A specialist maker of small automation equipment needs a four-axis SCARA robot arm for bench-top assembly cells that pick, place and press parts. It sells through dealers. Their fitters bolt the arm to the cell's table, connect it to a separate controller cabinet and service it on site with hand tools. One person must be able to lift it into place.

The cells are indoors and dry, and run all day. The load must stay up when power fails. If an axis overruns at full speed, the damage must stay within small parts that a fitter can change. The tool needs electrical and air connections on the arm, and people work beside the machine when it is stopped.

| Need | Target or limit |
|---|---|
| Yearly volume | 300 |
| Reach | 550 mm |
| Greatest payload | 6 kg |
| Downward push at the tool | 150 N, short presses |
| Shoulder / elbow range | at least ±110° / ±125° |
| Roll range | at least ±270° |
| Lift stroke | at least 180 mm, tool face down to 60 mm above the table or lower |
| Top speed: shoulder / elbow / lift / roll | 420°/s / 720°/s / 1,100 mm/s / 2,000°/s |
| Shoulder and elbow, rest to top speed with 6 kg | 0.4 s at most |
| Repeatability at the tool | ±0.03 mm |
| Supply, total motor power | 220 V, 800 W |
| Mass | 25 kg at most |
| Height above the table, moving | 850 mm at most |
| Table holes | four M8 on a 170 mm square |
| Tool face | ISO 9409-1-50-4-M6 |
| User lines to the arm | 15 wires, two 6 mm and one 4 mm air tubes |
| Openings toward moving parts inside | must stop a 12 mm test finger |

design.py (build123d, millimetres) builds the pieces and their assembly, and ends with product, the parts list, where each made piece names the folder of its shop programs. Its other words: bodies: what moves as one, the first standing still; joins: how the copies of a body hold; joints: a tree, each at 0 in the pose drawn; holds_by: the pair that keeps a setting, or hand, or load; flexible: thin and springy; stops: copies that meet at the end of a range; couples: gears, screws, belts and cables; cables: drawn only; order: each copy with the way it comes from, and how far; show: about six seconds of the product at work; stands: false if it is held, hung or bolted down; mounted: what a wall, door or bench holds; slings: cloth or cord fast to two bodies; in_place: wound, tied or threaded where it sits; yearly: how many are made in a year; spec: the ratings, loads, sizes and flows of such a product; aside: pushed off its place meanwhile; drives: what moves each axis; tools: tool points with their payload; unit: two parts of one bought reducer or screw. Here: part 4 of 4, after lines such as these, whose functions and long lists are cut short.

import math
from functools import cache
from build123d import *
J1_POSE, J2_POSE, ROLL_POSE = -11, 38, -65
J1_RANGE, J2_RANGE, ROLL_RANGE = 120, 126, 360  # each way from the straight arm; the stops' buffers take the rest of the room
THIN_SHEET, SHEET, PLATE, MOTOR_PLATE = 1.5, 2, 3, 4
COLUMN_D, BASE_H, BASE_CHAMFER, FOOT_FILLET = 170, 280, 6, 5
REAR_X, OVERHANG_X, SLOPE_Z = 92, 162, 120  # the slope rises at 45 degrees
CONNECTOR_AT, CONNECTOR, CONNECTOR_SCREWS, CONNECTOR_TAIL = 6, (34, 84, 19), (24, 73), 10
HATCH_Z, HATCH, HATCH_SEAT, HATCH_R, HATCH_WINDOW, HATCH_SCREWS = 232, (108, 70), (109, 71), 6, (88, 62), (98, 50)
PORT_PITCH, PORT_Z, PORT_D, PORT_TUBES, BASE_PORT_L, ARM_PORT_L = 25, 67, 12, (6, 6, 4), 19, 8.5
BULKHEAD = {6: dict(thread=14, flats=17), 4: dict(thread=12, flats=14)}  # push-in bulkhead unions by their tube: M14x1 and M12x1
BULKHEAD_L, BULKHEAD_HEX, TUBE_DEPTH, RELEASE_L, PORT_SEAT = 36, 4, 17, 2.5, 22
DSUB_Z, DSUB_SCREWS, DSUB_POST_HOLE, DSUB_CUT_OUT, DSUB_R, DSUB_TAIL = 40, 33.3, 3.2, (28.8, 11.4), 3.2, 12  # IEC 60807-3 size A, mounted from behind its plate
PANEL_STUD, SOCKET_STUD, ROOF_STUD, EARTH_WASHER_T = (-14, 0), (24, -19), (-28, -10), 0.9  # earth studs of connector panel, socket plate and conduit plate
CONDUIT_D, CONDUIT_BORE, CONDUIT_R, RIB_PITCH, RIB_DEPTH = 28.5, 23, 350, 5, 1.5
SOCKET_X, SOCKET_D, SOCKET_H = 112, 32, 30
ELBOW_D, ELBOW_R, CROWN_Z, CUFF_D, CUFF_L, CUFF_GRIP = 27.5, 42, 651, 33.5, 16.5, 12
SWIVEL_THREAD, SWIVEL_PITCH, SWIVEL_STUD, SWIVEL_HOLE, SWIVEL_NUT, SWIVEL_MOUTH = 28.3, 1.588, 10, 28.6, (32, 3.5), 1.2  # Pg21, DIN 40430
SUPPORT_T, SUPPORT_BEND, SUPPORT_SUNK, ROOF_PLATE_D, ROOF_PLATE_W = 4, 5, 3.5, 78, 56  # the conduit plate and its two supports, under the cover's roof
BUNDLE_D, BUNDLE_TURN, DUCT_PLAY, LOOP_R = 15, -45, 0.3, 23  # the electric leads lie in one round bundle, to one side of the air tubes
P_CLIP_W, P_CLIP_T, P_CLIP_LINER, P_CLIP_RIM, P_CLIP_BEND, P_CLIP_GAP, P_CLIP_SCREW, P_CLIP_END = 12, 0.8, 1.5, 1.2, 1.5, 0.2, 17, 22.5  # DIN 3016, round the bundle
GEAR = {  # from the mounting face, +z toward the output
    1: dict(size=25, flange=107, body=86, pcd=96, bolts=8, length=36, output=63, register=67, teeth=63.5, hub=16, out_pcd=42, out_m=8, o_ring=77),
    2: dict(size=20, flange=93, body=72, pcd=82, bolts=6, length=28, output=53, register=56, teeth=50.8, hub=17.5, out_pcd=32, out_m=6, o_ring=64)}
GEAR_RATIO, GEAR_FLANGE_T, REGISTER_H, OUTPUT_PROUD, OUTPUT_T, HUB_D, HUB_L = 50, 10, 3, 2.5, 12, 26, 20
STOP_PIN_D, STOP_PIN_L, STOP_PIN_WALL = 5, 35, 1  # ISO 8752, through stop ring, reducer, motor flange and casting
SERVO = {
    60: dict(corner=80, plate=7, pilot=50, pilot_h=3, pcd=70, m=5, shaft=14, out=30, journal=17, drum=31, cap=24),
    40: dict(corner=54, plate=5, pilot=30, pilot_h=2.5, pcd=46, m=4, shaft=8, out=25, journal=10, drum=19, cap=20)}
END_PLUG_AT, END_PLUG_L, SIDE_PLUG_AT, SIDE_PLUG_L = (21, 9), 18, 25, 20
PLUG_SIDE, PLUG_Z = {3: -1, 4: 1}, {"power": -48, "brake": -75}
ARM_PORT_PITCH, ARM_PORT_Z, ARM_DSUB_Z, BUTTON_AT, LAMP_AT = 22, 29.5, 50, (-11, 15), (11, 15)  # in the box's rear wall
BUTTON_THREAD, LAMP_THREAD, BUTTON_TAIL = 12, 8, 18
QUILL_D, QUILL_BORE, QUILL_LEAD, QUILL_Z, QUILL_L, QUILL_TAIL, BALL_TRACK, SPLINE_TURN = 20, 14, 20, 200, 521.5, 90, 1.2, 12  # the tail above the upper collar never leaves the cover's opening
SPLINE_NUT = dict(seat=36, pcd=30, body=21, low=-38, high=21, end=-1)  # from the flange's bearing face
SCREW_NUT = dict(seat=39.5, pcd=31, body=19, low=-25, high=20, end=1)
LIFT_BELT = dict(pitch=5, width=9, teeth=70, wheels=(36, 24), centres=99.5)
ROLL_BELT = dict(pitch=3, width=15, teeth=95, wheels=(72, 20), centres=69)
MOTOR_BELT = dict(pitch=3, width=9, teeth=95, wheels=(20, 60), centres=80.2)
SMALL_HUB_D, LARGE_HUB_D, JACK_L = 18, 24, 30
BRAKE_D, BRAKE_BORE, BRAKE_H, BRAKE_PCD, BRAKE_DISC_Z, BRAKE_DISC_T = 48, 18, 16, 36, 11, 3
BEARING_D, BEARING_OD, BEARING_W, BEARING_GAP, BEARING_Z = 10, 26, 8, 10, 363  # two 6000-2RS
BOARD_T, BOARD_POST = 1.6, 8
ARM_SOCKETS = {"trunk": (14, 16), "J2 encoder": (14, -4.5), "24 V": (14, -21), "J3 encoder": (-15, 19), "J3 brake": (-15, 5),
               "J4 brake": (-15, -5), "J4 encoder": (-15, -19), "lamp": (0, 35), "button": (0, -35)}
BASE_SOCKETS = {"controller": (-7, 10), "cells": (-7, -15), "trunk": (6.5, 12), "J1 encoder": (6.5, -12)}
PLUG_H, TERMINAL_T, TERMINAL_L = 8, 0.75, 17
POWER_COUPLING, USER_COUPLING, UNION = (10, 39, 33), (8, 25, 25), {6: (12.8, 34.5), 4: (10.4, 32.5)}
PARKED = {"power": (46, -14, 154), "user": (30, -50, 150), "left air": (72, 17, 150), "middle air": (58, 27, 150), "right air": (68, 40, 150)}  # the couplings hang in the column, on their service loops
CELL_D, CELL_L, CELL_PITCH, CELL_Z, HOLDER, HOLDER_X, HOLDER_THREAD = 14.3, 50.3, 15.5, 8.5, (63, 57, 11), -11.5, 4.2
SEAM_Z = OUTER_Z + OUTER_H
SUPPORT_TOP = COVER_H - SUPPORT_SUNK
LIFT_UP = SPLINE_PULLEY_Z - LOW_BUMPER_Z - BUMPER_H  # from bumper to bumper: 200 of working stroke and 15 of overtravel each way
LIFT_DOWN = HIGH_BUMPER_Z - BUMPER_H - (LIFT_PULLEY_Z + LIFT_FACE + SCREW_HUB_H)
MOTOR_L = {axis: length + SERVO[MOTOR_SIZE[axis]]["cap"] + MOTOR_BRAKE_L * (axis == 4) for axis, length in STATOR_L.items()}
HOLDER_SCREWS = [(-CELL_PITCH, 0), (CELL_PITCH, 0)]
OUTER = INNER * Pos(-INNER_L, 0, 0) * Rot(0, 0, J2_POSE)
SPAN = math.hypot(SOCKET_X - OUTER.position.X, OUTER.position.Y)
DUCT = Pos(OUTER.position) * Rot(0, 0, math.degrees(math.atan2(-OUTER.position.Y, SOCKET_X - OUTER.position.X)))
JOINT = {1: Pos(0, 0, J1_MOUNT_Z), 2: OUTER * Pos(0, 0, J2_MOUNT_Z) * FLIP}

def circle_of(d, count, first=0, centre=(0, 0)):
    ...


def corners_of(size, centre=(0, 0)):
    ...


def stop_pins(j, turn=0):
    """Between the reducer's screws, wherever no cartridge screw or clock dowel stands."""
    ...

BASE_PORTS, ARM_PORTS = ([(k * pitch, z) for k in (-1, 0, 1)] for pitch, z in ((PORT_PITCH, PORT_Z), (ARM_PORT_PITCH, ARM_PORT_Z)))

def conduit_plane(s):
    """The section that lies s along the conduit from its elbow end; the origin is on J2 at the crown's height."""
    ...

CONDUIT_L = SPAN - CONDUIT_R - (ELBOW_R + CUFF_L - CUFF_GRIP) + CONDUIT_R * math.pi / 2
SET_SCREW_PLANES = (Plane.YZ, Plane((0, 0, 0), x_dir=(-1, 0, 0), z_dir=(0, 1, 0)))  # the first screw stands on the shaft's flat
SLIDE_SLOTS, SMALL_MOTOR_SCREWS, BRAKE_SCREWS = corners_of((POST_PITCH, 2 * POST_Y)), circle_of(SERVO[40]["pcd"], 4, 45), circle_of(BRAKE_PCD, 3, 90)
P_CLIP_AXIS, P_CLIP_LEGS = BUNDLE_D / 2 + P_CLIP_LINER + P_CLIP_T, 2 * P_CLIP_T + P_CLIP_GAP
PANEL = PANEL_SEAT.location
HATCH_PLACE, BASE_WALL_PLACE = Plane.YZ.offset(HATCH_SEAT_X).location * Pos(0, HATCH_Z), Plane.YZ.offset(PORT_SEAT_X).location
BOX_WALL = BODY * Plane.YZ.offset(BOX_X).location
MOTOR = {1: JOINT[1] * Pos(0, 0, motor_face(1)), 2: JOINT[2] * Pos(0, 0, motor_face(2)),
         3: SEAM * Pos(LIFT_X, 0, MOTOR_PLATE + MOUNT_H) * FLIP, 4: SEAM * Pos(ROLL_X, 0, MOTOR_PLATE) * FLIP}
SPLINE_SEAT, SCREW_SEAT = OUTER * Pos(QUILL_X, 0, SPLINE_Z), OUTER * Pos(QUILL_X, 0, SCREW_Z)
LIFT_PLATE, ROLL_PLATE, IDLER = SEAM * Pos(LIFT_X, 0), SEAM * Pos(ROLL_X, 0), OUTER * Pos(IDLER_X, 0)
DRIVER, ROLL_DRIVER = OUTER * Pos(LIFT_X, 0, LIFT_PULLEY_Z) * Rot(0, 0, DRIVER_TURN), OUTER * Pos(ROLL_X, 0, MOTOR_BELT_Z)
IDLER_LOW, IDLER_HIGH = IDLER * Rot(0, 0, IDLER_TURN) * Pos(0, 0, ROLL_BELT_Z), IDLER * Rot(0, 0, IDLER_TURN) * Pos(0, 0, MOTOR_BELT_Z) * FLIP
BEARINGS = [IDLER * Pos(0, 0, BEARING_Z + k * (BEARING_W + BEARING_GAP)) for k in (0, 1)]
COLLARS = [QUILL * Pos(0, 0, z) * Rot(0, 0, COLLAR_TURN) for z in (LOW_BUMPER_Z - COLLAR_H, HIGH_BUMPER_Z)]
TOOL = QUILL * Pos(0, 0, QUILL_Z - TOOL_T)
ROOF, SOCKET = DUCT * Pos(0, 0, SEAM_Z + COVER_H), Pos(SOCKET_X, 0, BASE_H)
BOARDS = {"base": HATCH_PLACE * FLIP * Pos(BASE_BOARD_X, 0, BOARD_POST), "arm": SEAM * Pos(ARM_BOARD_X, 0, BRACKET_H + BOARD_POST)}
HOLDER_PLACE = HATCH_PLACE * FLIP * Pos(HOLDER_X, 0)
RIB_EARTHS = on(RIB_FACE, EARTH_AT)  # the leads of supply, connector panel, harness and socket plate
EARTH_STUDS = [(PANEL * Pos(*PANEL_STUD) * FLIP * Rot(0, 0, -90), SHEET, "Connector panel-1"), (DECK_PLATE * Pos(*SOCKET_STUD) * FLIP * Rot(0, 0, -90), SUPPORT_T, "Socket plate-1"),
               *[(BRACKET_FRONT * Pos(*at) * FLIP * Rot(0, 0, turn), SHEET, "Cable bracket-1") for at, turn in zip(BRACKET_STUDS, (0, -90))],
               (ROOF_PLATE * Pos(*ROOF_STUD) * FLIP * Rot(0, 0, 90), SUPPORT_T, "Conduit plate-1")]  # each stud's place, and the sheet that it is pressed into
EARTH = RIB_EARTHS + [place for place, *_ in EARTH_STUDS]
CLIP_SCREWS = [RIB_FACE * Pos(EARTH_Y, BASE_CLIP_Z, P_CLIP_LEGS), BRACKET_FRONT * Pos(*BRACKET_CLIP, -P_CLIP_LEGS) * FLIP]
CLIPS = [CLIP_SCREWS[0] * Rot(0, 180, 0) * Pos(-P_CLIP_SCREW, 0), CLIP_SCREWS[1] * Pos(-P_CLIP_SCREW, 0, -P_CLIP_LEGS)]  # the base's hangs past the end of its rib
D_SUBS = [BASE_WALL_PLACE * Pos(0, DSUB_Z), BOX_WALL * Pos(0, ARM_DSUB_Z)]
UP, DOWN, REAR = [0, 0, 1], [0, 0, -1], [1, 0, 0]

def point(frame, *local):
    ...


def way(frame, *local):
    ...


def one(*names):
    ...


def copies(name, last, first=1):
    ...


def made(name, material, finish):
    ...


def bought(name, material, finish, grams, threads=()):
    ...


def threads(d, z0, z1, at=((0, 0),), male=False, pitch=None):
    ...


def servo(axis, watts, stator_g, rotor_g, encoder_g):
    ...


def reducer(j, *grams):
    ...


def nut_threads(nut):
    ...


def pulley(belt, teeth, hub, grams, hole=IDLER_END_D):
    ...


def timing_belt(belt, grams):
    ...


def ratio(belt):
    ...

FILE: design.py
def air_fitting(tube, proud, grams):
    thread = BULKHEAD[tube]["thread"]
    return bought(f"push-in bulkhead union M{thread}x1, {tube} mm tube, 10 bar, {proud} proud", "PBT-GF30", "black plastic", grams, threads(thread, 0, proud + RELEASE_L - BULKHEAD_L, male=True, pitch=1))


def put(names, direction=None, travel=60):
    return {"put": names, **({"from": direction, "travel": travel} if direction else {})}


def group(name, steps, direction, travel):
    return [{"group": name, "steps": steps}, put(["@" + name], direction, travel)]


def set_screws(frame, first):
    return [put([f"Set screw-{first + k}"], way(frame, *plane.z_dir), 12) for k, plane in enumerate(SET_SCREW_PLANES)]


def motor_parts(axis):
    return one(f"J{axis} stator", f"J{axis} rotor", f"J{axis} encoder") + (one("J4 brake") if axis == 4 else [])


def cartridge(j):
    """Motor, flange and reducer, built and greased on the bench."""
    out, back = way(JOINT[j], 0, 0, 1), way(JOINT[j], 0, 0, -1)
    return [put(one(f"J{j} motor flange")), put([f"Shaft seal-{j}", f"Motor O-ring-{j}", f"Clock dowel-{j}"], back, 30), put(motor_parts(j), back, 40),
            put(copies("Motor screw", 4 * j, 4 * j - 3), back, 150), put([f"Shaft sleeve-{j}"], out, 40), {"put": [f"Key-{j}"], "path": [way(JOINT[j], 4, 0, 0), way(JOINT[j], 0, 0, 30)]},
            put(one(f"J{j} wave generator"), out, 30), put([f"Generator washer-{j}"], out, 15), put([f"Generator screw-{j}"], out, 25), put(one(f"J{j} O-ring"), out, 20),
            put(one(f"J{j} circular spline", f"J{j} flexspline", f"J{j} output bearing"), out, 25), put(copies("Cartridge screw", 2 * j, 2 * j - 1), back, 40)]


def hard_stop(j):
    """The pins are driven before the screws are tightened."""
    out = way(JOINT[j], 0, 0, 1)
    return [put(one(f"J{j} stop ring"), out, 30), put(STOP_PINS[j], out, 70), put(copies(f"J{j} reducer screw", GEAR[j]["bolts"]), out, 70), put(copies(f"J{j} stop buffer", 2), out, 30)]


def earth_lead(k):
    out, fastener = way(EARTH[k - 1], 0, 0, 1), f"Earth screw-{k}" if k <= len(RIB_EARTHS) else f"Earth nut-{k - len(RIB_EARTHS)}"
    return [put([name], out, 12) for name in (f"Earth washer-{k}", f"Earth terminal-{k}", fastener)]


def d_sub_panel(k, out):
    steps = [put([f"D-sub socket-{k}"]), put([f"D-sub plate-{k}"], out, 10), put(copies("Jack post", 2 * k, 2 * k - 1), out, 20)]
    return [*group(f"D-sub {k}", steps, out, 30), put(copies("D-sub plate screw", 2 * k, 2 * k - 1), out, 20)]


def harness_end(k, plate, fitting, stud):
    """A plate with its swivel and earth lead, as it is built onto the harness on the bench."""
    return [put(one(plate)), put([f"Earth stud-{stud}"], UP, 15), put(fitting, UP, 20), put([f"Swivel nut-{k}"], DOWN, 20), *earth_lead(len(RIB_EARTHS) + stud)]


def harness_clip(k, direction, travel):
    out = way(CLIP_SCREWS[k - 1], 0, 0, 1)
    return [put([f"Harness clip-{k}", f"Harness clip liner-{k}"], direction, travel), put([f"Clip washer-{k}"], out, 12), put([f"Clip screw-{k}"], out, 15)]


def through_hatch(copy, name):
    """A coupling is plugged together in front of the hatch, and pushed in and down."""
    x, y, z = PARKED[name]
    return {"put": [copy], "path": [[0, 0, HATCH_Z - z], [REAR_X - x, 5 - y, 0], [OVERHANG_X - REAR_X + 20, 0, 0]]}


# ---- Cables
BEND = 3.6  # cable diameters
LINKS = {"base": Pos(), "outer arm": OUTER}
ARCH = [("base swivel", 1, 0), ("base swivel", 0.78, 0.025), ("swivel", 0.12, -0.025), ("swivel", 0, 0)]
BUNDLE = {"user": (6, 0), "J2 power": (5, 75), "trunk": (5, 140), "J3 power": (4.5, 200), "J4 power": (4.5, 255), "24 V": (3.5, 302), "earth": (2, None)}  # diameter, and angle in the bundle
TUBES = dict(zip(("left air", "middle air", "right air"), zip(PORT_TUBES, (180, 135, 97))))  # diameter, and angle in the conduit
BUNDLE_AT = Vector((CONDUIT_BORE - BUNDLE_D) / 2 - DUCT_PLAY, 0).rotate(Axis.Z, BUNDLE_TURN)
LOOPS = {"base": (57, (48, -20, 213), (48, -22, 259), 29), "outer arm": (24, (-55, 34, 533), (-98, 40, 533), (-98, 40, 438), 30)}  # from each swivel's mouth to its clip
ROUTES = {  # how far a lead runs straight from its first end, its corners in its link's frame, and how far from its last end
    "base": {
        "J1 power": (22, (80, -42, 174), (52, -41, 172), (48, -38, 104), 27), "J1 encoder": (79, (43, 37, 124), (39, 30, 100), 27), "controller": (67, (64, 34, 191), 17),
        "cells": (15, 20), "supply earth": (10, (135, 5, 184), 18), "panel earth": (12, (100, -47, 156), (122, -47, 178), (138, -24, 188), (141, -8, 204), 10),
        "plate earth": (24, (140, 22, 252), 22), "earth": (12, (140, -5, 190), (123, -19, 189), 14), "trunk": (60, (94, 40, 185), (115, 26, 180), (121, -3, 201), 13),
        "left air in": (60, (-50, -20, 67), (-50, 14, 111), 22), "middle air in": (60, (-52, 12, 67), (-50, 27, 111), 22),
        "right air in": (59, (-46, 31, 73), (-46, 39, 106), 15), "left air": (9, (50, 20, 228), 20), "middle air": (28, (107, 19, 203), 28),
        "right air": (17, (114, 19, 203), 29), "user in": (48, (-58, -35, 45), (-55, -46, 108), 22), "user": (24, (104, -44, 191), 30),
        "J4 power in": (39, (74, -14, 118), 21), "J3 power in": (43, (75, -1, 123), 24), "24 V in": (38, (72, -23, 125), 25), "J2 power in": (46, (79, 6, 119), 21),
        "J4 power": (16, 18), "J3 power": (16, 18), "24 V": (14, 20), "J2 power": (21, (96, -4, 190), 30)},
    "outer arm": {
        "plate earth": (12, (-46, -42, 545), 20), "earth": (20, (-46, -2, 503), 29), "trunk": (33, (-40, 35, 528), 12), "user": (16, (-25, 5, 518), (34, 8, 509), 41),
        "left air": (22, (28, -20, 510), 30), "middle air": (22, (34, 0, 510), 25), "right air": (22, (29, 20, 510), 30),
        "J4 power": (18, (-51, 4, 499), (-49, -13, 493), 16), "J3 power": (43, 40), "24 V": (9, (-18, 0, 516), 9), "J2 power": (22, (-18, 18, 527), 10),
        "J2 encoder": (22, 14), "J3 encoder": (44, (-53, 22, 525), 14), "J4 encoder": (10, 22), "J4 brake": (9, (-48, -18, 516), 18),
        "J3 brake": (8, (-151, 38, 435), (-122, 38, 485), (-95, 27, 506), (-56, 30, 515), 8), "button": (14, (12, -40, 512), (12, -40, 395), (34, -33, 382), 13),
        "lamp": (14, (12, 40, 512), (12, 40, 395), (34, 33, 382), 13)}}


def outlet(frame, at, direction=(0, 0, 1)):
    """Where a lead leaves a plug, socket or terminal, and which way."""
    return Vector(point(frame, *at)), Vector(way(frame, *direction))


def contact(k):
    return outlet(PANEL, (CONNECTOR_AT, -7.5 * k, SHEET - CONNECTOR_TAIL), DOWN)


def socket(board, name):
    return outlet(BOARDS[board], (*{"arm": ARM_SOCKETS, "base": BASE_SOCKETS}[board][name], BOARD_T + PLUG_H))


def plug(axis, kind):
    if axis < 3:
        return outlet(MOTOR[axis], (END_PLUG_AT[0], END_PLUG_AT[1] * (-1 if kind == "power" else 1), -MOTOR_L[axis] - END_PLUG_L), DOWN)
    return outlet(MOTOR[axis], (SIDE_PLUG_L / 2, PLUG_SIDE[axis] * SIDE_PLUG_AT, PLUG_Z.get(kind, SERVO[40]["cap"] / 2 - MOTOR_L[axis])), REAR)


def earth_end(k):
    return outlet(EARTH[k - 1], (TERMINAL_L, 0, EARTH_WASHER_T + 2), REAR)


def rounded(body, route, start, end, radius):
    """Points and directions of a line that runs straight from corner to corner of a route, and round each on the radius."""
    first, *between, last = route
    corners = [start[0], start[0] + start[1] * first, *[(LINKS[body] * Pos(at)).position for at in between], end[0] + end[1] * last, end[0]]
    ways = [(b - a).normalized() for a, b in zip(corners, corners[1:])]
    line = [(corners[0], ways[0])]
    for corner, before, after in zip(corners[1:], ways, ways[1:]):
        half = math.radians(before.get_angle(after)) / 2
        reach, middle = radius * math.tan(half), (before + after).normalized()
        crown = [(corner + (after - before).normalized() * radius * (1 / math.cos(half) - 1), middle)] if half > 0.4 else []
        line += [(corner - before * reach, before), *crown, (corner + after * reach, after)]
    return line + [(corners[-1], ways[-1])]


def on_body(body, line):
    return [[body, [round(v, 3) for v in at], [round(v, 6) for v in along]] for at, along in line]


def routed(body, name, d, start, end):
    return on_body(body, rounded(body, ROUTES[body][name], start, end, BEND * d))


def cable(body, name, d, start, end, finish="black rubber"):
    return {"d": d, "finish": finish, "through": routed(body, name, d, start, end)}


def mouth(body, place):
    """Where a place in the conduit's section, outward from the arch and sideways, leaves a swivel."""
    at = (SPAN + place.X, place.Y, BASE_H) if body == "base" else (-place.X, place.Y, SEAM_Z + SUPPORT_TOP)
    return outlet(DUCT * Pos(0, 0, -SWIVEL_STUD), at, DOWN)


def free_loop(body, place):
    """A lead's way from a swivel's mouth round the bundle's loop, and out through the clip."""
    clip, start = CLIPS[list(LINKS).index(body)], mouth(body, BUNDLE_AT)
    flow = math.copysign(1, way(clip, 0, 1, 0)[2]) * (-1 if body == "base" else 1)
    middle = rounded(body, LOOPS[body], start, outlet(clip, (0, flow * (P_CLIP_W / 2 + P_CLIP_RIM), P_CLIP_AXIS), (0, -flow, 0)), LOOP_R)
    aside, line = mouth(body, place)[0] - start[0], []
    for (at, along), (_, before) in zip(middle, [start, *middle]):
        if before.cross(along).length > 1e-4:
            aside = aside.rotate(Axis((0, 0, 0), before.cross(along)), before.get_angle(along))
        line.append((at + aside, along))
    return line


def ducted(name, in_base, in_arm):
    """A lead of the harness. Only the two clips hold it, and a tube only its two push-in sockets: the points between show where it lies at rest."""
    d, angle = {**BUNDLE, **TUBES}[name]
    if name in TUBES:
        place = Vector((CONDUIT_BORE - d) / 2 - DUCT_PLAY, 0).rotate(Axis.Z, angle)
        low, high = ([mouth(body, place)] for body in LINKS)
    else:
        place = BUNDLE_AT + Vector(0 if angle is None else (BUNDLE_D - d) / 2, 0).rotate(Axis.Z, angle or 0)
        low, high = (free_loop(body, place) for body in LINKS)
    out, side, crown = place.X, place.Y, DUCT * Pos(0, 0, CROWN_Z)
    arch = [[body, point(crown * conduit_plane(s * CONDUIT_L).location, side, out, 0), way(crown * conduit_plane(s * CONDUIT_L).location, 0, lift, -1)] for body, s, lift in ARCH]
    elbow = [["swivel", point(crown, ELBOW_R - (ELBOW_R + out) * math.sin(turn), side, (ELBOW_R + out) * math.cos(turn) - ELBOW_R), way(crown, -math.cos(turn), 0, -math.sin(turn))] for turn in (0, math.pi / 4, math.pi / 2)]
    rising, falling = on_body("base", [(at, -along) for at, along in low[::-1]]), on_body("outer arm", high)
    return {"d": d, "finish": "dark grey rubber",
            "through": routed("base", name, d, in_base, low[-1])[:-1] + rising + arch + elbow + falling + routed("outer arm", name, d, high[-1], in_arm)[1:]}


def coupled(name, coupling, length, from_wall, in_arm, y=0):
    """From the base's wall to a coupling of that length, and from there through the conduit."""
    low, high = (outlet(Pos(PARKED[coupling]), (0, y, side * length / 2), (0, 0, side)) for side in (-1, 1))
    return [cable("base", name + " in", {**BUNDLE, **TUBES}[name][0], from_wall, low), ducted(name, high, in_arm)]


def power_line(name, k, in_arm):
    """From place k of the main connector, by the power coupling."""
    return coupled(name, "power", POWER_COUPLING[2], contact(k), in_arm, 9 * (k + 0.5))


def air_line(k, name):
    low, high = (outlet(wall, (*ports[k], proud - BULKHEAD_L), DOWN) for wall, ports, proud in ((BASE_WALL_PLACE, BASE_PORTS, BASE_PORT_L), (BOX_WALL, ARM_PORTS, ARM_PORT_L)))
    return coupled(name, name, UNION[PORT_TUBES[k]][1], low, high)


def swivels(shoulder, elbow):
    at = (Rot(0, 0, shoulder) * OUTER).position
    arch = math.degrees(math.atan2(-at.Y, SOCKET_X - at.X)) - DUCT.orientation.Z
    return {"base swivel": round(arch, 1), "swivel": round(arch - shoulder - elbow, 1)}


ARM_REAR, PANEL_OUT = way(OUTER, 1, 0, 0), way(PANEL, 0, 0, 1)
STOP_PINS = {1: copies("Stop pin", len(stop_pins(1))), 2: copies("Stop pin", len(stop_pins(1) + stop_pins(2)), len(stop_pins(1)) + 1)}
CASTING = "aluminium A356"  # heat treated to T6 at the foundry, before any cut
BAR, LIGHT_SHEET, STEEL_SHEET, STEEL_PLATE = "aluminium 6061-T6", "aluminium 5052-H32", "steel DC01", "mild steel S235"
SCREW_SET, STRAIGHT_SWIVEL = "ball screw spline 20 x 20, a matched set of hollow shaft and two rotary nuts", "straight swivel fitting Pg21 for conduit 23"
BRAKE, BUTTON, SWIVEL = "spring-applied holding brake 24 V 5 W, 0.5 N m, square hub 12", "brake release push button M12, momentary, 24 V 2 A", "swivel elbow fitting Pg21 for conduit 23"
P_CLIP = "P-clip DIN 3016 for a 15 mm bundle, band 12 wide, rubber-lined steel, M5"
# Cap screws are grade 12.9. Screws into metal get threadlocker, but not those of the ABS covers (0.6 N m) or of an earth lead; sleeve, key and wave generator get retaining compound.
# Output screws take 20 N m (M8) and 10 N m (M6), about 90 MPa under the clamp rings; reducer and tool flange screws take 9 N m.
STANDARD = {
    "ISO4762 M3x8": ["Brake screw"], "ISO4762 M3x10": ["Nose cover screw"], "ISO4762 M3x12": ["Cover screw"], "ISO4762 M4x8": ["Earth screw"],
    "ISO4762 M4x12": ["Spline pulley screw", "Screw pulley screw", "Plate screw", "Collar screw", "Small motor screw", "Mount screw", "Tension screw"],
    "ISO4762 M4x14": ["Nut flange screw", "Bracket screw"], "ISO4762 M4x35": ["Carrier screw"], "ISO4762 M5x10": ["Clip screw"], "ISO4762 M5x12": ["Generator screw"], "ISO4762 M5x16": ["Motor screw"],
    "ISO4762 M5x20": ["Housing screw"], "ISO4762 M5x35": ["J1 reducer screw", "J2 reducer screw"], "ISO4762 M6x20": ["J2 output screw"], "ISO4762 M8x20": ["J1 output screw"],
    "ISO7380 M3x5": ["Post screw", "Board screw", "Holder screw"], "ISO7380 M3x6": ["Connector screw", "D-sub plate screw"], "ISO7380 M4x8": ["Bottom screw", "Hatch screw", "Panel screw"], "ISO7380 M5x12": ["Cartridge screw"],
    "ISO10642 M3x8": ["Screw cover screw"], "ISO10642 M4x12": ["Socket plate screw", "Conduit plate screw", "Box lid screw"], "ISO10642 M6x20": ["Housing jack screw"],
    "ISO4026 M4x5": ["Set screw"], "ISO4026 M5x12": ["Flange set screw"], "ISO4017 M4x30": ["Jack bolt"],
    "ISO4032 M4": ["Jack nut", "Earth nut"], "CLINCH M4": ["Support nut"], "CLINCH M5": ["Clip nut"], "STUD M4x10": ["Earth stud"], "ISO7089 M4": ["Plate washer"], "ISO7089 M5": ["Housing washer", "Clip washer"],
    "ISO2338 4x10": ["Clock dowel"], "ORING 53x1.5": ["Motor O-ring"], "ORING 77x1.5": ["J1 O-ring"], "ORING 64x1.5": ["J2 O-ring"],
    "BEARING 6000": ["Bearing inner ring", "Bearing outer ring"]}

product = {
    "name": "Four-axis SCARA robot, 550 mm reach",
    "yearly": 300,
    "stands": False,
    "mounted": ["Base-1"],
    "pieces": {
        **made("Base", CASTING, "white paint"), **made("Inner arm", CASTING, "white paint"), **made("Outer arm", CASTING, "white paint"),
        **made("Cover", "ABS V0", "white plastic"), **made("Nose cover", "ABS V0", "white plastic"), **made("Bumper", "TPU", "#f2b400 plastic"),
        **made("J1 motor flange", BAR, "white paint"), **made("J2 motor flange", BAR, "white paint"), **made("Screw cover", LIGHT_SHEET, "white paint"),
        **made("Bottom plate", LIGHT_SHEET, "aluminium"), **made("Hatch", STEEL_SHEET, "white paint"), **made("Connector panel", STEEL_SHEET, "white paint"),
        **made("Lift plate", STEEL_PLATE, "zinc steel"), **made("Roll plate", STEEL_PLATE, "zinc steel"), **made("Lift motor mount", BAR, "aluminium"), **made("Cable bracket", STEEL_SHEET, "zinc steel"),
        **made("Shaft sleeve", "steel C45", "bright steel"), **made("Generator washer", "steel C45", "blackened steel"),
        **made("J1 stop ring", "alloy steel 42CrMo4", "blackened steel"), **made("J1 stop buffer", "acetal (POM)", "black plastic"), **made("J1 clamp ring", "spring steel", "blackened steel"),
        **made("J2 stop ring", "alloy steel 42CrMo4", "blackened steel"), **made("J2 stop buffer", "acetal (POM)", "black plastic"), **made("J2 clamp ring", "spring steel", "blackened steel"),
        **made("Socket plate", LIGHT_SHEET, "white paint"), **made("Conduit plate", LIGHT_SHEET, "white paint"), **made("Box lid", LIGHT_SHEET, "white paint"),
        **made("Left conduit support", LIGHT_SHEET, "aluminium"), **made("Right conduit support", LIGHT_SHEET, "aluminium"), **made("D-sub plate", STEEL_SHEET, "zinc steel"),
        **made("Nut carrier", BAR, "aluminium"), **made("Bearing housing", BAR, "aluminium"), **made("Bearing spacer", BAR, "aluminium"), **made("Countershaft", "steel C45", "bright steel"),
        **made("Spline pulley", BAR, "aluminium"), **made("Screw pulley", BAR, "aluminium"), **made("Lift motor pulley", BAR, "aluminium"),
        **made("Stop collar", "steel C45", "nickel"), **made("Tool flange", "steel C45", "nickel"),
        **made("Arm board", "FR4", "green"), **made("Battery board", "FR4", "green"),
        **servo(1, 400, 1000, 270, 80), **servo(2, 200, 740, 180, 80), **servo(3, 100, 380, 80, 40), **servo(4, 100, 380, 80, 40),
        **reducer(1, 880, 400, 70, 150), **reducer(2, 570, 260, 50, 100),
        "Quill": bought(SCREW_SET, "bearing steel 100Cr6", "polished steel", 590),
        "Screw nut": bought(SCREW_SET, "bearing steel 100Cr6", "bright steel", 220, nut_threads(SCREW_NUT)),
        "Screw nut ring": bought(SCREW_SET, "bearing steel 100Cr6", "bright steel", 170),
        "Spline nut": bought(SCREW_SET, "bearing steel 100Cr6", "bright steel", 190, nut_threads(SPLINE_NUT)),
        "Spline nut ring": bought(SCREW_SET, "bearing steel 100Cr6", "bright steel", 140),
        "Lift brake magnet": bought(BRAKE, "mild steel S235", "zinc steel", 150, threads(3, 0, 7, BRAKE_SCREWS)),
        "Lift brake disc": bought(BRAKE, "phenolic laminate", "dark grey plastic", 6),
        "Countershaft pinion": pulley(ROLL_BELT, ROLL_BELT["wheels"][1], SMALL_HUB_D, 14, BEARING_D),
        "Countershaft pulley": pulley(MOTOR_BELT, MOTOR_BELT["wheels"][1], LARGE_HUB_D, 99),
        "Roll motor pulley": pulley(MOTOR_BELT, MOTOR_BELT["wheels"][0], SMALL_HUB_D, 12),
        "Lift belt": timing_belt(LIFT_BELT, 11), "Spline belt": timing_belt(ROLL_BELT, 10), "Roll motor belt": timing_belt(MOTOR_BELT, 6),
        "Shaft seal": bought("rotary shaft seal 20 x 35 x 7, type A, nbr", "rubber NBR", "black rubber", 10),
        "Key": bought("motor shaft key 5 x 5 x 16, round ends", "steel C45", "bright steel", 2.9),
        "Circlip": bought("bore circlip DIN 472 26 x 1.2, groove 27.2 x 1.3", "spring steel", "blackened spring steel", 1.6),
        "Compression limiter": bought("knurled brass compression limiter for M3, 4.5 x 3.2 x 4.5", "brass C360", "brass", 0.3),
        "Board post": bought("hexagon standoff M3 x 8, 5.5 across flats, brass", "brass C360", "brass", 1.3, threads(3, 0, BOARD_POST)),
        "Jack post": bought("D-sub jack post M3 x 5 + 6", "brass C360", "nickel", 1, threads(3, 0, -6, male=True)),
        "D-sub socket": bought("D-sub socket DA-15, 5 A", "steel DC01", "nickel", 11, threads(3, 0, -4, circle_of(DSUB_SCREWS, 2))),
        "Main connector": bought("rectangular panel connector, 42 crimp contacts, 250 V 10 A, keyed", "aluminium A380", "light grey paint", 110, threads(3, 0, 7, corners_of(CONNECTOR_SCREWS))),
        "Base air fitting": air_fitting(6, BASE_PORT_L, 8), "Small base air fitting": air_fitting(4, BASE_PORT_L, 7),
        "Arm air fitting": air_fitting(6, ARM_PORT_L, 8), "Small arm air fitting": air_fitting(4, ARM_PORT_L, 7),
        "Release button body": bought(BUTTON, "stainless steel 304", "stainless steel", 5, threads(BUTTON_THREAD, 0, -12, male=True, pitch=0.75)),
        "Release button": bought(BUTTON, "stainless steel 304", "stainless steel", 0.8),
        "Status lamp": bought("panel indicator lamp 8 mm, LED, 24 V DC, amber", "brass C360", "nickel", 4.2, threads(LAMP_THREAD, 0, -16, male=True, pitch=0.75)),
        "Cell holder": bought("battery holder for 4 AA cells, a lead to each, with M3 inserts", "ABS", "black plastic", 24, threads(3, 0, HOLDER_THREAD, HOLDER_SCREWS)),
        "Cell": bought("lithium primary cell ER14505, size AA, 3.6 V 2.4 Ah", "stainless steel 304", "violet plastic", 18),
        "Earth terminal": bought("crimp ring terminal M4, 0.5-1.5 mm2", "copper", "tin", 0.64),
        "Earth washer": bought("serrated lock washer DIN 6798 A, M4", "spring steel", "zinc steel", 0.15),  # drawn flat, as it is pressed
        "Power coupling": bought("in-line plug and receptacle, 18 crimp contacts at 4.2 mm, 600 V 6 A, keyed and latched", "PA6", "white plastic", 16),
        "User coupling": bought("in-line plug and receptacle, 16 crimp contacts at 3 mm, 250 V 3 A, keyed and latched", "PA6", "black plastic", 6),
        "Air union": bought("push-in straight union, 6 mm tube, 10 bar", "PBT-GF30", "black plastic", 4),
        "Small air union": bought("push-in straight union, 4 mm tube, 10 bar", "PBT-GF30", "black plastic", 3),
        "Conduit": bought("corrugated polyurethane conduit hose, nominal size 23, robot grade", "TPU", "#4a4a4a plastic", 95),  # drawn with a smooth bore
        "Harness clip": bought(P_CLIP, "steel DC01", "zinc steel", 7), "Harness clip liner": {**bought(P_CLIP, "rubber EPDM", "black rubber", 1.6), "flexible": True},

        "Stop pin": bought(f"slotted spring pin ISO 8752 {STOP_PIN_D} x {STOP_PIN_L}, heavy duty, 17.54 kN", "spring steel", "blackened spring steel", 3.2),
        "Socket stud": bought(STRAIGHT_SWIVEL, "PA6", "#4a4a4a plastic", 7, threads(SWIVEL_THREAD, 0, -SWIVEL_STUD, male=True, pitch=SWIVEL_PITCH)),
        "Conduit socket": bought(STRAIGHT_SWIVEL, "PA6", "#4a4a4a plastic", 7),
        "Swivel socket": bought(SWIVEL, "PA6", "#4a4a4a plastic", 12, threads(SWIVEL_THREAD, -SUPPORT_SUNK, -SUPPORT_SUNK - SWIVEL_STUD, male=True, pitch=SWIVEL_PITCH)),
        "Swivel elbow": bought(SWIVEL, "PA6", "#4a4a4a plastic", 26),
        "Swivel nut": bought("hex lock nut Pg21, 32 across flats, 3.5 high", "brass C360", "nickel", 8.5, threads(SWIVEL_THREAD, 0, SWIVEL_NUT[1], pitch=SWIVEL_PITCH)),
        **{name: {"bought": size} for size, names in STANDARD.items() for name in names},
        "Flange screw": {"bought": "ISO4762 M5x16", "finish": "nickel"}},
    "bodies": {
        "base": ["Base-1"],
        "shoulder rotor": one("J1 rotor", "J1 wave generator", "Shaft sleeve", "Key", "Generator washer", "Generator screw"),
        "inner arm": one("Inner arm", "J1 flexspline", "J1 output bearing", "J2 flexspline", "J2 output bearing", "J1 clamp ring", "J2 clamp ring") + copies("J1 output screw", 8) + copies("J2 output screw", 8)
        + copies("Screw cover", 2) + copies("Screw cover screw", 6),
        "elbow rotor": one("J2 rotor", "J2 wave generator") + ["Shaft sleeve-2", "Key-2", "Generator washer-2", "Generator screw-2"],
        "outer arm": one("Outer arm", "J2 motor flange", "J2 stator", "J2 encoder", "J2 circular spline", "J2 O-ring", "Spline nut ring", "Nut carrier", "Screw nut ring", "Bearing housing", "Bearing spacer", "Circlip",
                         "Spline belt", "Roll motor belt", "Lift belt", "Roll plate", "J4 stator", "J4 brake", "J4 encoder", "Lift plate", "Lift brake magnet", "Lift motor mount", "J3 stator", "J3 encoder",
                         "Jack bolt", "Jack nut", "Cable bracket", "Clip nut", "Arm board", "Small arm air fitting", "Release button body", "Status lamp", "Cover", "Nose cover", "Swivel socket",
                         "J2 stop ring", "Left conduit support", "Right conduit support", "Conduit plate", "Box lid")
        + [name + "-2" for name in ("Motor O-ring", "Shaft seal", "Clock dowel", "D-sub socket", "D-sub plate", "Swivel nut", "Harness clip", "Harness clip liner", "Clip washer", "Clip screw")]
        + copies("Earth washer", 9, 7) + copies("Earth terminal", 9, 7) + copies("Earth stud", 5, 3) + copies("Earth nut", 5, 3) + STOP_PINS[2]
        + [copy for name in ("Board post", "Post screw", "Board screw") for copy in copies(name, 6, 3)] + copies("Motor screw", 8, 5)
        + [copy for name in ("Cartridge screw", "Jack post", "D-sub plate screw") for copy in copies(name, 4, 3)]
        + [copy for name, count in {"J2 reducer screw": 6, "J2 stop buffer": 2, "Carrier screw": 6, "Nut flange screw": 6, "Housing washer": 2, "Housing screw": 2, "Housing jack screw": 2, "Bearing outer ring": 2,
                                    "Brake screw": 3, "Mount screw": 4, "Small motor screw": 8, "Plate washer": 8, "Plate screw": 8, "Bracket screw": 4, "Tension screw": 2, "Support nut": 3,
                                    "Conduit plate screw": 2, "Box lid screw": 3, "Arm air fitting": 2, "Cover screw": 4, "Nose cover screw": 4, "Compression limiter": 8}.items()
           for copy in copies(name, count)],
        "spline nut": one("Spline nut", "Spline pulley") + copies("Spline pulley screw", 4),
        "quill": one("Quill", "Tool flange", "Flange set screw") + [copy for name in ("Bumper", "Stop collar", "Collar screw", "Flange screw") for copy in copies(name, 2)],
        "countershaft": one("Countershaft", "Countershaft pinion", "Countershaft pulley") + copies("Bearing inner ring", 2) + copies("Set screw", 4),
        "roll rotor": one("J4 rotor", "Roll motor pulley") + copies("Set screw", 6, 5),
        "screw nut": one("Screw nut", "Screw pulley") + copies("Screw pulley screw", 4),
        "lift rotor": one("J3 rotor", "Lift motor pulley", "Lift brake disc") + copies("Set screw", 8, 7),
        "swivel": one("Swivel elbow"),
        "base swivel": one("Conduit socket", "Conduit"),
        "button": one("Release button")},
    "joins": [
        *[[f"{name}-{j}", f"J{j} motor flange-1", "press"] for j in JOINT for name in ("Shaft seal", "Clock dowel")],
        *[[ring, "Countershaft-1", "press"] for ring in copies("Bearing inner ring", 2)],
        ["Circlip-1", "Bearing housing-1", "snap"],
        *[[cell, "Cell holder-1", "snap"] for cell in copies("Cell", 4)],  # the holder's contact springs grip them too
        *[[clamp, "Quill-1", "clamp"] for clamp in copies("Stop collar", 2) + one("Tool flange")],
        *[[bumper, "Quill-1", "press"] for bumper in copies("Bumper", 2)],
        *[[buffer, f"J{j} stop ring-1", "press"] for j in JOINT for buffer in copies(f"J{j} stop buffer", 2)],
        *[[limiter, "Cover-1" if k < 4 else "Nose cover-1", "press"] for k, limiter in enumerate(copies("Compression limiter", 8))],
        *[[nut, sheet, "press"] for nut, sheet in zip(copies("Support nut", 3) + one("Clip nut"), one("Left conduit support", "Right conduit support", "Box lid", "Cable bracket"))],
        *[[f"Earth stud-{k + 1}", sheet, "press"] for k, (*_, sheet) in enumerate(EARTH_STUDS)],
        *[[pin, f"J{j} stop ring-1", "press"] for j in JOINT for pin in STOP_PINS[j]],
        ["Conduit-1", "Conduit socket-1", "clamp"], ["Conduit-1", "Swivel elbow-1", "clamp"]],  # each fitting's claw ring catches in a groove of the conduit
    "joints": [
        {"name": "shoulder", "type": "hinge", "on": "base", "moves": "inner arm", "at": point(JOINT[1], 0, 0, 30), "axis": UP, "range": [-J1_RANGE - J1_POSE, J1_RANGE - J1_POSE]},
        {"name": "elbow", "type": "hinge", "on": "inner arm", "moves": "outer arm", "at": point(JOINT[2], 0, 0, 20), "axis": UP, "range": [-J2_RANGE - J2_POSE, J2_RANGE - J2_POSE]},
        {"name": "roll", "type": "hinge", "on": "outer arm", "moves": "spline nut", "at": point(SPLINE_SEAT, 0, 0, 0), "axis": UP, "range": [-ROLL_RANGE, ROLL_RANGE]},
        {"name": "lift", "type": "slide", "on": "spline nut", "moves": "quill", "at": point(SPLINE_SEAT, 0, 0, 0), "axis": UP, "range": [-LIFT_DOWN, LIFT_UP]},
        {"name": "shoulder rotor", "type": "hinge", "on": "base", "moves": "shoulder rotor", "at": point(MOTOR[1], 0, 0, 0), "axis": UP},
        {"name": "elbow rotor", "type": "hinge", "on": "outer arm", "moves": "elbow rotor", "at": point(MOTOR[2], 0, 0, 0), "axis": UP},
        {"name": "countershaft", "type": "hinge", "on": "outer arm", "moves": "countershaft", "at": point(BEARINGS[1], 0, 0, 0), "axis": UP},
        {"name": "roll rotor", "type": "hinge", "on": "outer arm", "moves": "roll rotor", "at": point(MOTOR[4], 0, 0, 0), "axis": UP},
        {"name": "screw nut", "type": "hinge", "on": "outer arm", "moves": "screw nut", "at": point(SCREW_SEAT, 0, 0, 0), "axis": UP},
        {"name": "lift rotor", "type": "hinge", "on": "outer arm", "moves": "lift rotor", "at": point(MOTOR[3], 0, 0, 0), "axis": UP, "holds_by": one("Lift brake disc", "Lift brake magnet")},
        {"name": "swivel", "type": "hinge", "on": "outer arm", "moves": "swivel", "at": point(ROOF, 0, 0, 12), "axis": UP, "range": [-112, 182]},  # it turns freely, and the conduit leads it this far
        {"name": "base swivel", "type": "hinge", "on": "base", "moves": "base swivel", "at": point(SOCKET, 0, 0, 12), "axis": UP, "range": [-92, 109]},  # likewise
        {"name": "brake release", "type": "slide", "on": "outer arm", "moves": "button", "at": point(BOX_WALL, *BUTTON_AT, 0), "axis": way(OUTER, -1, 0, 0), "range": [0, 1.5]}],
    "stops": [{"joint": "lift", "at": LIFT_UP, "between": ["Bumper-1", "Spline pulley-1"]}, {"joint": "lift", "at": -LIFT_DOWN, "between": ["Bumper-2", "Screw pulley-1"]}],
    "couples": [
        {"follows": "shoulder rotor", "drive": "shoulder", "ratio": -GEAR_RATIO, "between": one("J1 wave generator", "J1 flexspline"), "unit": True},
        {"follows": "elbow rotor", "drive": "elbow", "ratio": GEAR_RATIO, "between": one("J2 wave generator", "J2 flexspline"), "unit": True},
        {"follows": "countershaft", "drive": "roll", "ratio": ratio(ROLL_BELT), "between": one("Countershaft pinion", "Spline pulley"), "belt": "Spline belt-1"},
        {"follows": "roll rotor", "drive": "countershaft", "ratio": ratio(MOTOR_BELT), "between": one("Roll motor pulley", "Countershaft pulley"), "belt": "Roll motor belt-1"},
        {"follows": "screw nut", "drive": "lift", "ratio": -360 / QUILL_LEAD, "between": one("Screw nut", "Quill"), "unit": True},  # it turns with the roll too, one to one
        {"follows": "lift rotor", "drive": "screw nut", "ratio": ratio(LIFT_BELT), "between": one("Lift motor pulley", "Screw pulley"), "belt": "Lift belt-1"}],
    # To roll at one height, the controller turns the screw nut with the spline nut.
    # J2's stop keeps the tool flange off the base's rear block, which it could hit with J1 beyond 90 degrees and J2 folded past 135 to the same side.
    "drives": [
        {"joint": "shoulder", "by": one("J1 stator", "J1 rotor"), "rated": 38, "peak": 96, "speed": 420},
        {"joint": "elbow", "by": one("J2 stator", "J2 rotor"), "rated": 24, "peak": 55, "speed": 720},
        {"joint": "lift", "by": one("J3 stator", "J3 rotor"), "rated": 130, "peak": 390, "speed": 1100, "brake": True, "with": "roll"},
        {"joint": "roll", "by": one("J4 stator", "J4 rotor"), "rated": 3.2, "peak": 9.6, "speed": 2000, "brake": True}],
    "tools": [{"on": "Tool flange-1", "at": point(TOOL, 0, 0, 0), "payload_kg": 6}],
    "slings": [["Conduit-1", "base swivel", "swivel"]],  # a hose that stands in its own arch
    # Rails, all from the controller's cabinet through the main connector; its two-channel stop circuit takes motor power and both brake outputs away:
    #   220 V three-phase from four amplifiers: J1 2.8 A (8.4 peak), J2 1.6 A (4.8), J3 and J4 1.1 A (3.3), each by its own cable of 4 x 0.5 or 4 x 0.3 mm2;
    #     the cabinet holds the breaker, and each amplifier limits its current
    #   24 V 1 A by the five-core brake cable to the arm board: the release button behind its fuse; lift brake 0.21 A and J4 brake 0.25 A, each from its own output;
    #     status lamp 15 mA, from an output that the motor contactors' auxiliary contacts switch, so that it burns only while the drives are live;
    #     brakes and lamp return by that cable's own 0 V core, apart from the encoders' ground
    #   5 V 0.6 A and four RS-485 pairs to the battery board: J1 encoder direct, J2 to J4 encoders by the trunk and the arm board
    #   3.6 V 0.1 mA from the four cells, through the battery board's diodes, to all encoders while the controller is off
    #   Protective earth to a bare rib of the base; from there to studs in the connector panel, the socket plate and the outer arm's bracket, and from the bracket to the conduit plate;
    #     each lead has its own screw or stud and a serrated washer on bare metal; nothing electric lies in or on the inner arm
    #   For the user, 15 wires of 1 A and three air tubes of 6 bar
    # The harness is built on the bench with conduit, swivels and both plates. Its couplings hang on service loops, and are drawn out through the hatch to be plugged.
    # Its leads are greased torsion cable for 360 degrees a metre, and fill 44% of the bore. Under each swivel they run in a free loop to a rubber-lined clip;
    # the loops give and take the 34 mm by which a lead's way changes as the bundle rolls in the bends, so that 206 degrees at most spread over the 1.2 m between the clips.
    "cables": [
        cable("base", "J1 power", 5, contact(-3), plug(1, "power")), cable("base", "J1 encoder", 4, socket("base", "J1 encoder"), plug(1, "encoder")),
        cable("base", "controller", 5, socket("base", "controller"), contact(3)),
        cable("base", "cells", 2.5, socket("base", "cells"), outlet(HOLDER_PLACE, (CELL_PITCH, BASE_SOCKETS["cells"][1], HOLDER[2]))),
        cable("base", "supply earth", 2, contact(2), earth_end(1), "green plastic"), cable("base", "panel earth", 2, earth_end(5), earth_end(2), "green plastic"),
        cable("base", "plate earth", 2, earth_end(6), earth_end(4), "green plastic"), cable("outer arm", "plate earth", 2, earth_end(9), earth_end(8), "green plastic"),
        ducted("earth", earth_end(3), earth_end(7)), ducted("trunk", socket("base", "trunk"), socket("arm", "trunk")),
        *[part for k, name in enumerate(TUBES) for part in air_line(k, name)],
        *coupled("user", "user", USER_COUPLING[2], *[outlet(place, (y, 0, -DSUB_TAIL), DOWN) for place, y in zip(D_SUBS, (-9, 9))]),
        *power_line("24 V", -2, socket("arm", "24 V")), *power_line("J4 power", -1, plug(4, "power")), *power_line("J3 power", 0, plug(3, "power")), *power_line("J2 power", 1, plug(2, "power")),
        *[cable("outer arm", f"J{axis} encoder", 3.5, plug(axis, "encoder"), socket("arm", f"J{axis} encoder")) for axis in (2, 3, 4)],
        cable("outer arm", "J4 brake", 2.5, plug(4, "brake"), socket("arm", "J4 brake")),
        cable("outer arm", "J3 brake", 2.5, outlet(LIFT_PLATE * Rot(0, 0, 160), (BRAKE_D / 2, 0, MOTOR_PLATE + BRAKE_H / 2), REAR), socket("arm", "J3 brake")),
        *[cable("outer arm", name, 2.5, socket("arm", name), outlet(BOX_WALL, (*at, -BUTTON_TAIL), DOWN)) for name, at in (("button", BUTTON_AT), ("lamp", LAMP_AT))]],
    "order": [
        put(one("Base")), *group("J1 cartridge", cartridge(1), UP, 170), *hard_stop(1),
        put(copies("Base air fitting", 2) + one("Small base air fitting"), REAR, 30), *d_sub_panel(1, REAR),
        *group("connector panel", [put(one("Connector panel")), put(one("Earth stud"), PANEL_OUT, 20), put(one("Main connector"), PANEL_OUT, 20), put(copies("Connector screw", 4), way(PANEL, 0, 0, -1), 20),
                                   *earth_lead(5)], PANEL_OUT, 30),
        put(copies("Panel screw", 4), PANEL_OUT, 30), *earth_lead(1), *earth_lead(2),
        put(one("Bottom plate"), DOWN, 20), put(copies("Bottom screw", 4), DOWN, 20),  # the tubes and leads of the rear wall are in by now, and hang out of the hatch
        put(one("Inner arm"), UP, 50), put(one("J1 clamp ring"), UP, 20), put(copies("J1 output screw", 8), UP, 40), put(one("Screw cover"), UP, 20), put(copies("Screw cover screw", 3), UP, 20),
        *group("outer arm", [
            put(one("Outer arm")),
            *group("screw spline", [
                put(one("Quill", "Spline nut ring", "Spline nut", "Screw nut ring", "Screw nut")),
                {"put": one("Nut carrier"), "path": [[0, 0, 20], way(OUTER, 50, 0, 0)], "aside": {name: [0, 0, 50] for name in one("Screw nut ring", "Screw nut")}},  # the screw nut is spun up its shaft
                put(copies("Nut flange screw", 6), UP, 30)], UP, 240),
            put(copies("Carrier screw", 6), DOWN, 45),  # the quill is run up and down before these are tightened, so that the nuts line up
            *group("countershaft", [
                put(one("Countershaft")), put(["Bearing inner ring-1", "Bearing outer ring-1"], DOWN, 45), put(one("Bearing spacer"), UP, 50), put(["Bearing inner ring-2", "Bearing outer ring-2"], UP, 40),
                put(one("Bearing housing"), DOWN, 65), put(one("Circlip"), UP, 30), put(one("Countershaft pulley"), UP, 30), *set_screws(IDLER_HIGH, 3)], UP, 100),
            put(copies("Housing jack screw", 2), UP, 70), put(copies("Housing washer", 2), UP), put(copies("Housing screw", 2), UP, 70), put(one("Countershaft pinion"), DOWN, 35), *set_screws(IDLER_LOW, 1),
            put(one("Spline pulley"), DOWN, 165), put(copies("Spline pulley screw", 4), DOWN, 25), {"put": one("Spline belt"), "in_place": "wound"},  # endless: rolled over the rim with the housing slid forward
            *group("roll motor", [put(one("Roll plate")), put(motor_parts(4), UP, 35), put(copies("Small motor screw", 8, 5), UP, 125), put(one("Roll motor pulley"), DOWN, 30), *set_screws(ROLL_DRIVER, 5)], UP, 35),
            {"put": one("Roll motor belt"), "in_place": "wound"},  # endless: hooked round both pulleys as the motor is lowered
            put(copies("Plate washer", 8, 5), UP, 125), put(copies("Plate screw", 8, 5), UP, 125),
            *group("bracket", [put(one("Cable bracket")), put(copies("Earth stud", 4, 3) + one("Clip nut"), ARM_REAR, 15), put(copies("Board post", 6, 3), UP, 20), put(copies("Post screw", 6, 3), DOWN, 20)], UP, 125),
            *[step for k, (name, side) in enumerate((("Left conduit support", -1), ("Right conduit support", 1)))
              for step in group(name.lower(), [put(one(name)), put([f"Support nut-{k + 1}"], DOWN, 10)], way(OUTER, 0, side, 0), 50)],
            put(copies("Bracket screw", 4), UP, 80), put(copies("Tension screw", 2), ARM_REAR, 30),  # both roll belts are plucked and set now, while they lie open
            put(one("Screw pulley"), UP, 290), put(copies("Screw pulley screw", 4), UP, 200),
            *group("lift motor", [
                put(one("Lift motor mount")), put(motor_parts(3), UP, 35), put(copies("Small motor screw", 4), UP, 95), put(one("Lift motor pulley"), DOWN, 50), *set_screws(DRIVER, 7),
                {"put": one("Lift belt"), "in_place": "wound"},  # endless: passed through the mount and hooked over the pulley
                put(one("Lift brake magnet", "Lift brake disc"), DOWN, 25),
                *group("lift plate", [put(one("Lift plate")), put(one("Jack bolt"), ARM_REAR, 35), put(one("Jack nut"), way(OUTER, -1, 0, 0), 30)], DOWN, 30),
                put(copies("Mount screw", 4) + copies("Brake screw", 3), DOWN, 20)], UP, 300),
            put(copies("Plate washer", 4), UP), put(copies("Plate screw", 4), UP),
            put(one("Arm board"), UP, 70), put(copies("Board screw", 6, 3), UP),
            *group("J2 cartridge", cartridge(2), DOWN, 140), *hard_stop(2),
            put(copies("Arm air fitting", 2) + one("Small arm air fitting", "Status lamp"), ARM_REAR, 30), put(one("Release button body", "Release button"), ARM_REAR, 30)], UP, 160),
        put(one("J2 clamp ring"), DOWN, 30), put(copies("J2 output screw", 8), DOWN, 50), put(["Screw cover-2"], DOWN, 20), put(copies("Screw cover screw", 6, 4), DOWN, 20),
        *d_sub_panel(2, ARM_REAR),  # the harness's own socket, passed out through the window
        *group("harness at the arm", harness_end(2, "Conduit plate", one("Swivel socket", "Swivel elbow"), 5), UP, 160), put(copies("Conduit plate screw", 2), UP, 20),
        *earth_lead(7), *earth_lead(8), *harness_clip(2, UP, 40),  # the tubes are pushed home through the open box before its lid goes on
        *group("box lid", [put(one("Box lid")), put(["Support nut-3"], DOWN, 10)], ARM_REAR, 70), put(copies("Box lid screw", 3), UP, 20),
        *group("harness at the base", harness_end(1, "Socket plate", one("Socket stud", "Conduit socket"), 2), UP, 50), put(copies("Socket plate screw", 4), UP, 20),
        {"put": one("Conduit"), "in_place": "threaded"},  # it joins the harness's two ends, and comes with them
        through_hatch("User coupling-1", "user"), through_hatch("Power coupling-1", "power"),
        through_hatch("Small air union-1", "right air"), through_hatch("Air union-2", "middle air"), through_hatch("Air union-1", "left air"),
        *harness_clip(1, REAR, 55), *earth_lead(3), *earth_lead(4),
        *group("hatch", [put(one("Hatch")), put(one("Cell holder"), [-1, 0, 0], 20), put(copies("Holder screw", 2), REAR, 20), put(copies("Cell", 4), [-1, 0, 0], 20),
                         put(copies("Board post", 2), [-1, 0, 0], 20), put(copies("Post screw", 2), REAR, 20), put(one("Battery board"), [-1, 0, 0], 20), put(copies("Board screw", 2), [-1, 0, 0], 20)], REAR, 30),
        put(copies("Hatch screw", 4), REAR, 20),
        *group("cover", [put(one("Cover")), put(copies("Compression limiter", 4), DOWN, 10)], UP, 340), put(copies("Cover screw", 4), UP, 160),  # with the arm straight
        *group("nose cover", [put(one("Nose cover")), put(copies("Compression limiter", 8, 5), UP, 10)], DOWN, 170), put(copies("Nose cover screw", 4), DOWN),
        put(["Bumper-1"], DOWN, 70), put(["Bumper-2"], UP, 120), put(["Stop collar-1"], DOWN, 60), put(["Stop collar-2"], UP, 110), put(copies("Collar screw", 2), way(COLLARS[0], 0, -1, 0), 30),
        put(one("Tool flange"), DOWN, 50), put(one("Flange set screw"), way(TOOL, -1, 0, 0), 20), put(copies("Flange screw", 2), way(TOOL, 0, -1, 0), 40)],
    "show": [{"move": {"shoulder": shoulder, "elbow": elbow, "lift": lift, "roll": roll, **swivels(shoulder, elbow)}, "seconds": seconds}
             for shoulder, elbow, lift, roll, seconds in ((0, 0, -130, 0, 0.9), (0, 0, 30, 0, 0.8), (36, 48, 30, 180, 1.4), (36, 48, -130, 180, 0.8), (36, 48, 30, 180, 0.7),
                                                         (-12, -85, 30, -120, 1.4), (0, 0, 0, 0, 1))],
    "spec": {"grams": 19600, "volts": 220, "watts": 800, "loads": [{"on": "Tool flange-1", "newtons": 150, "way": UP}], "mates": [["Tool flange-1", "PCD 50"]]}}
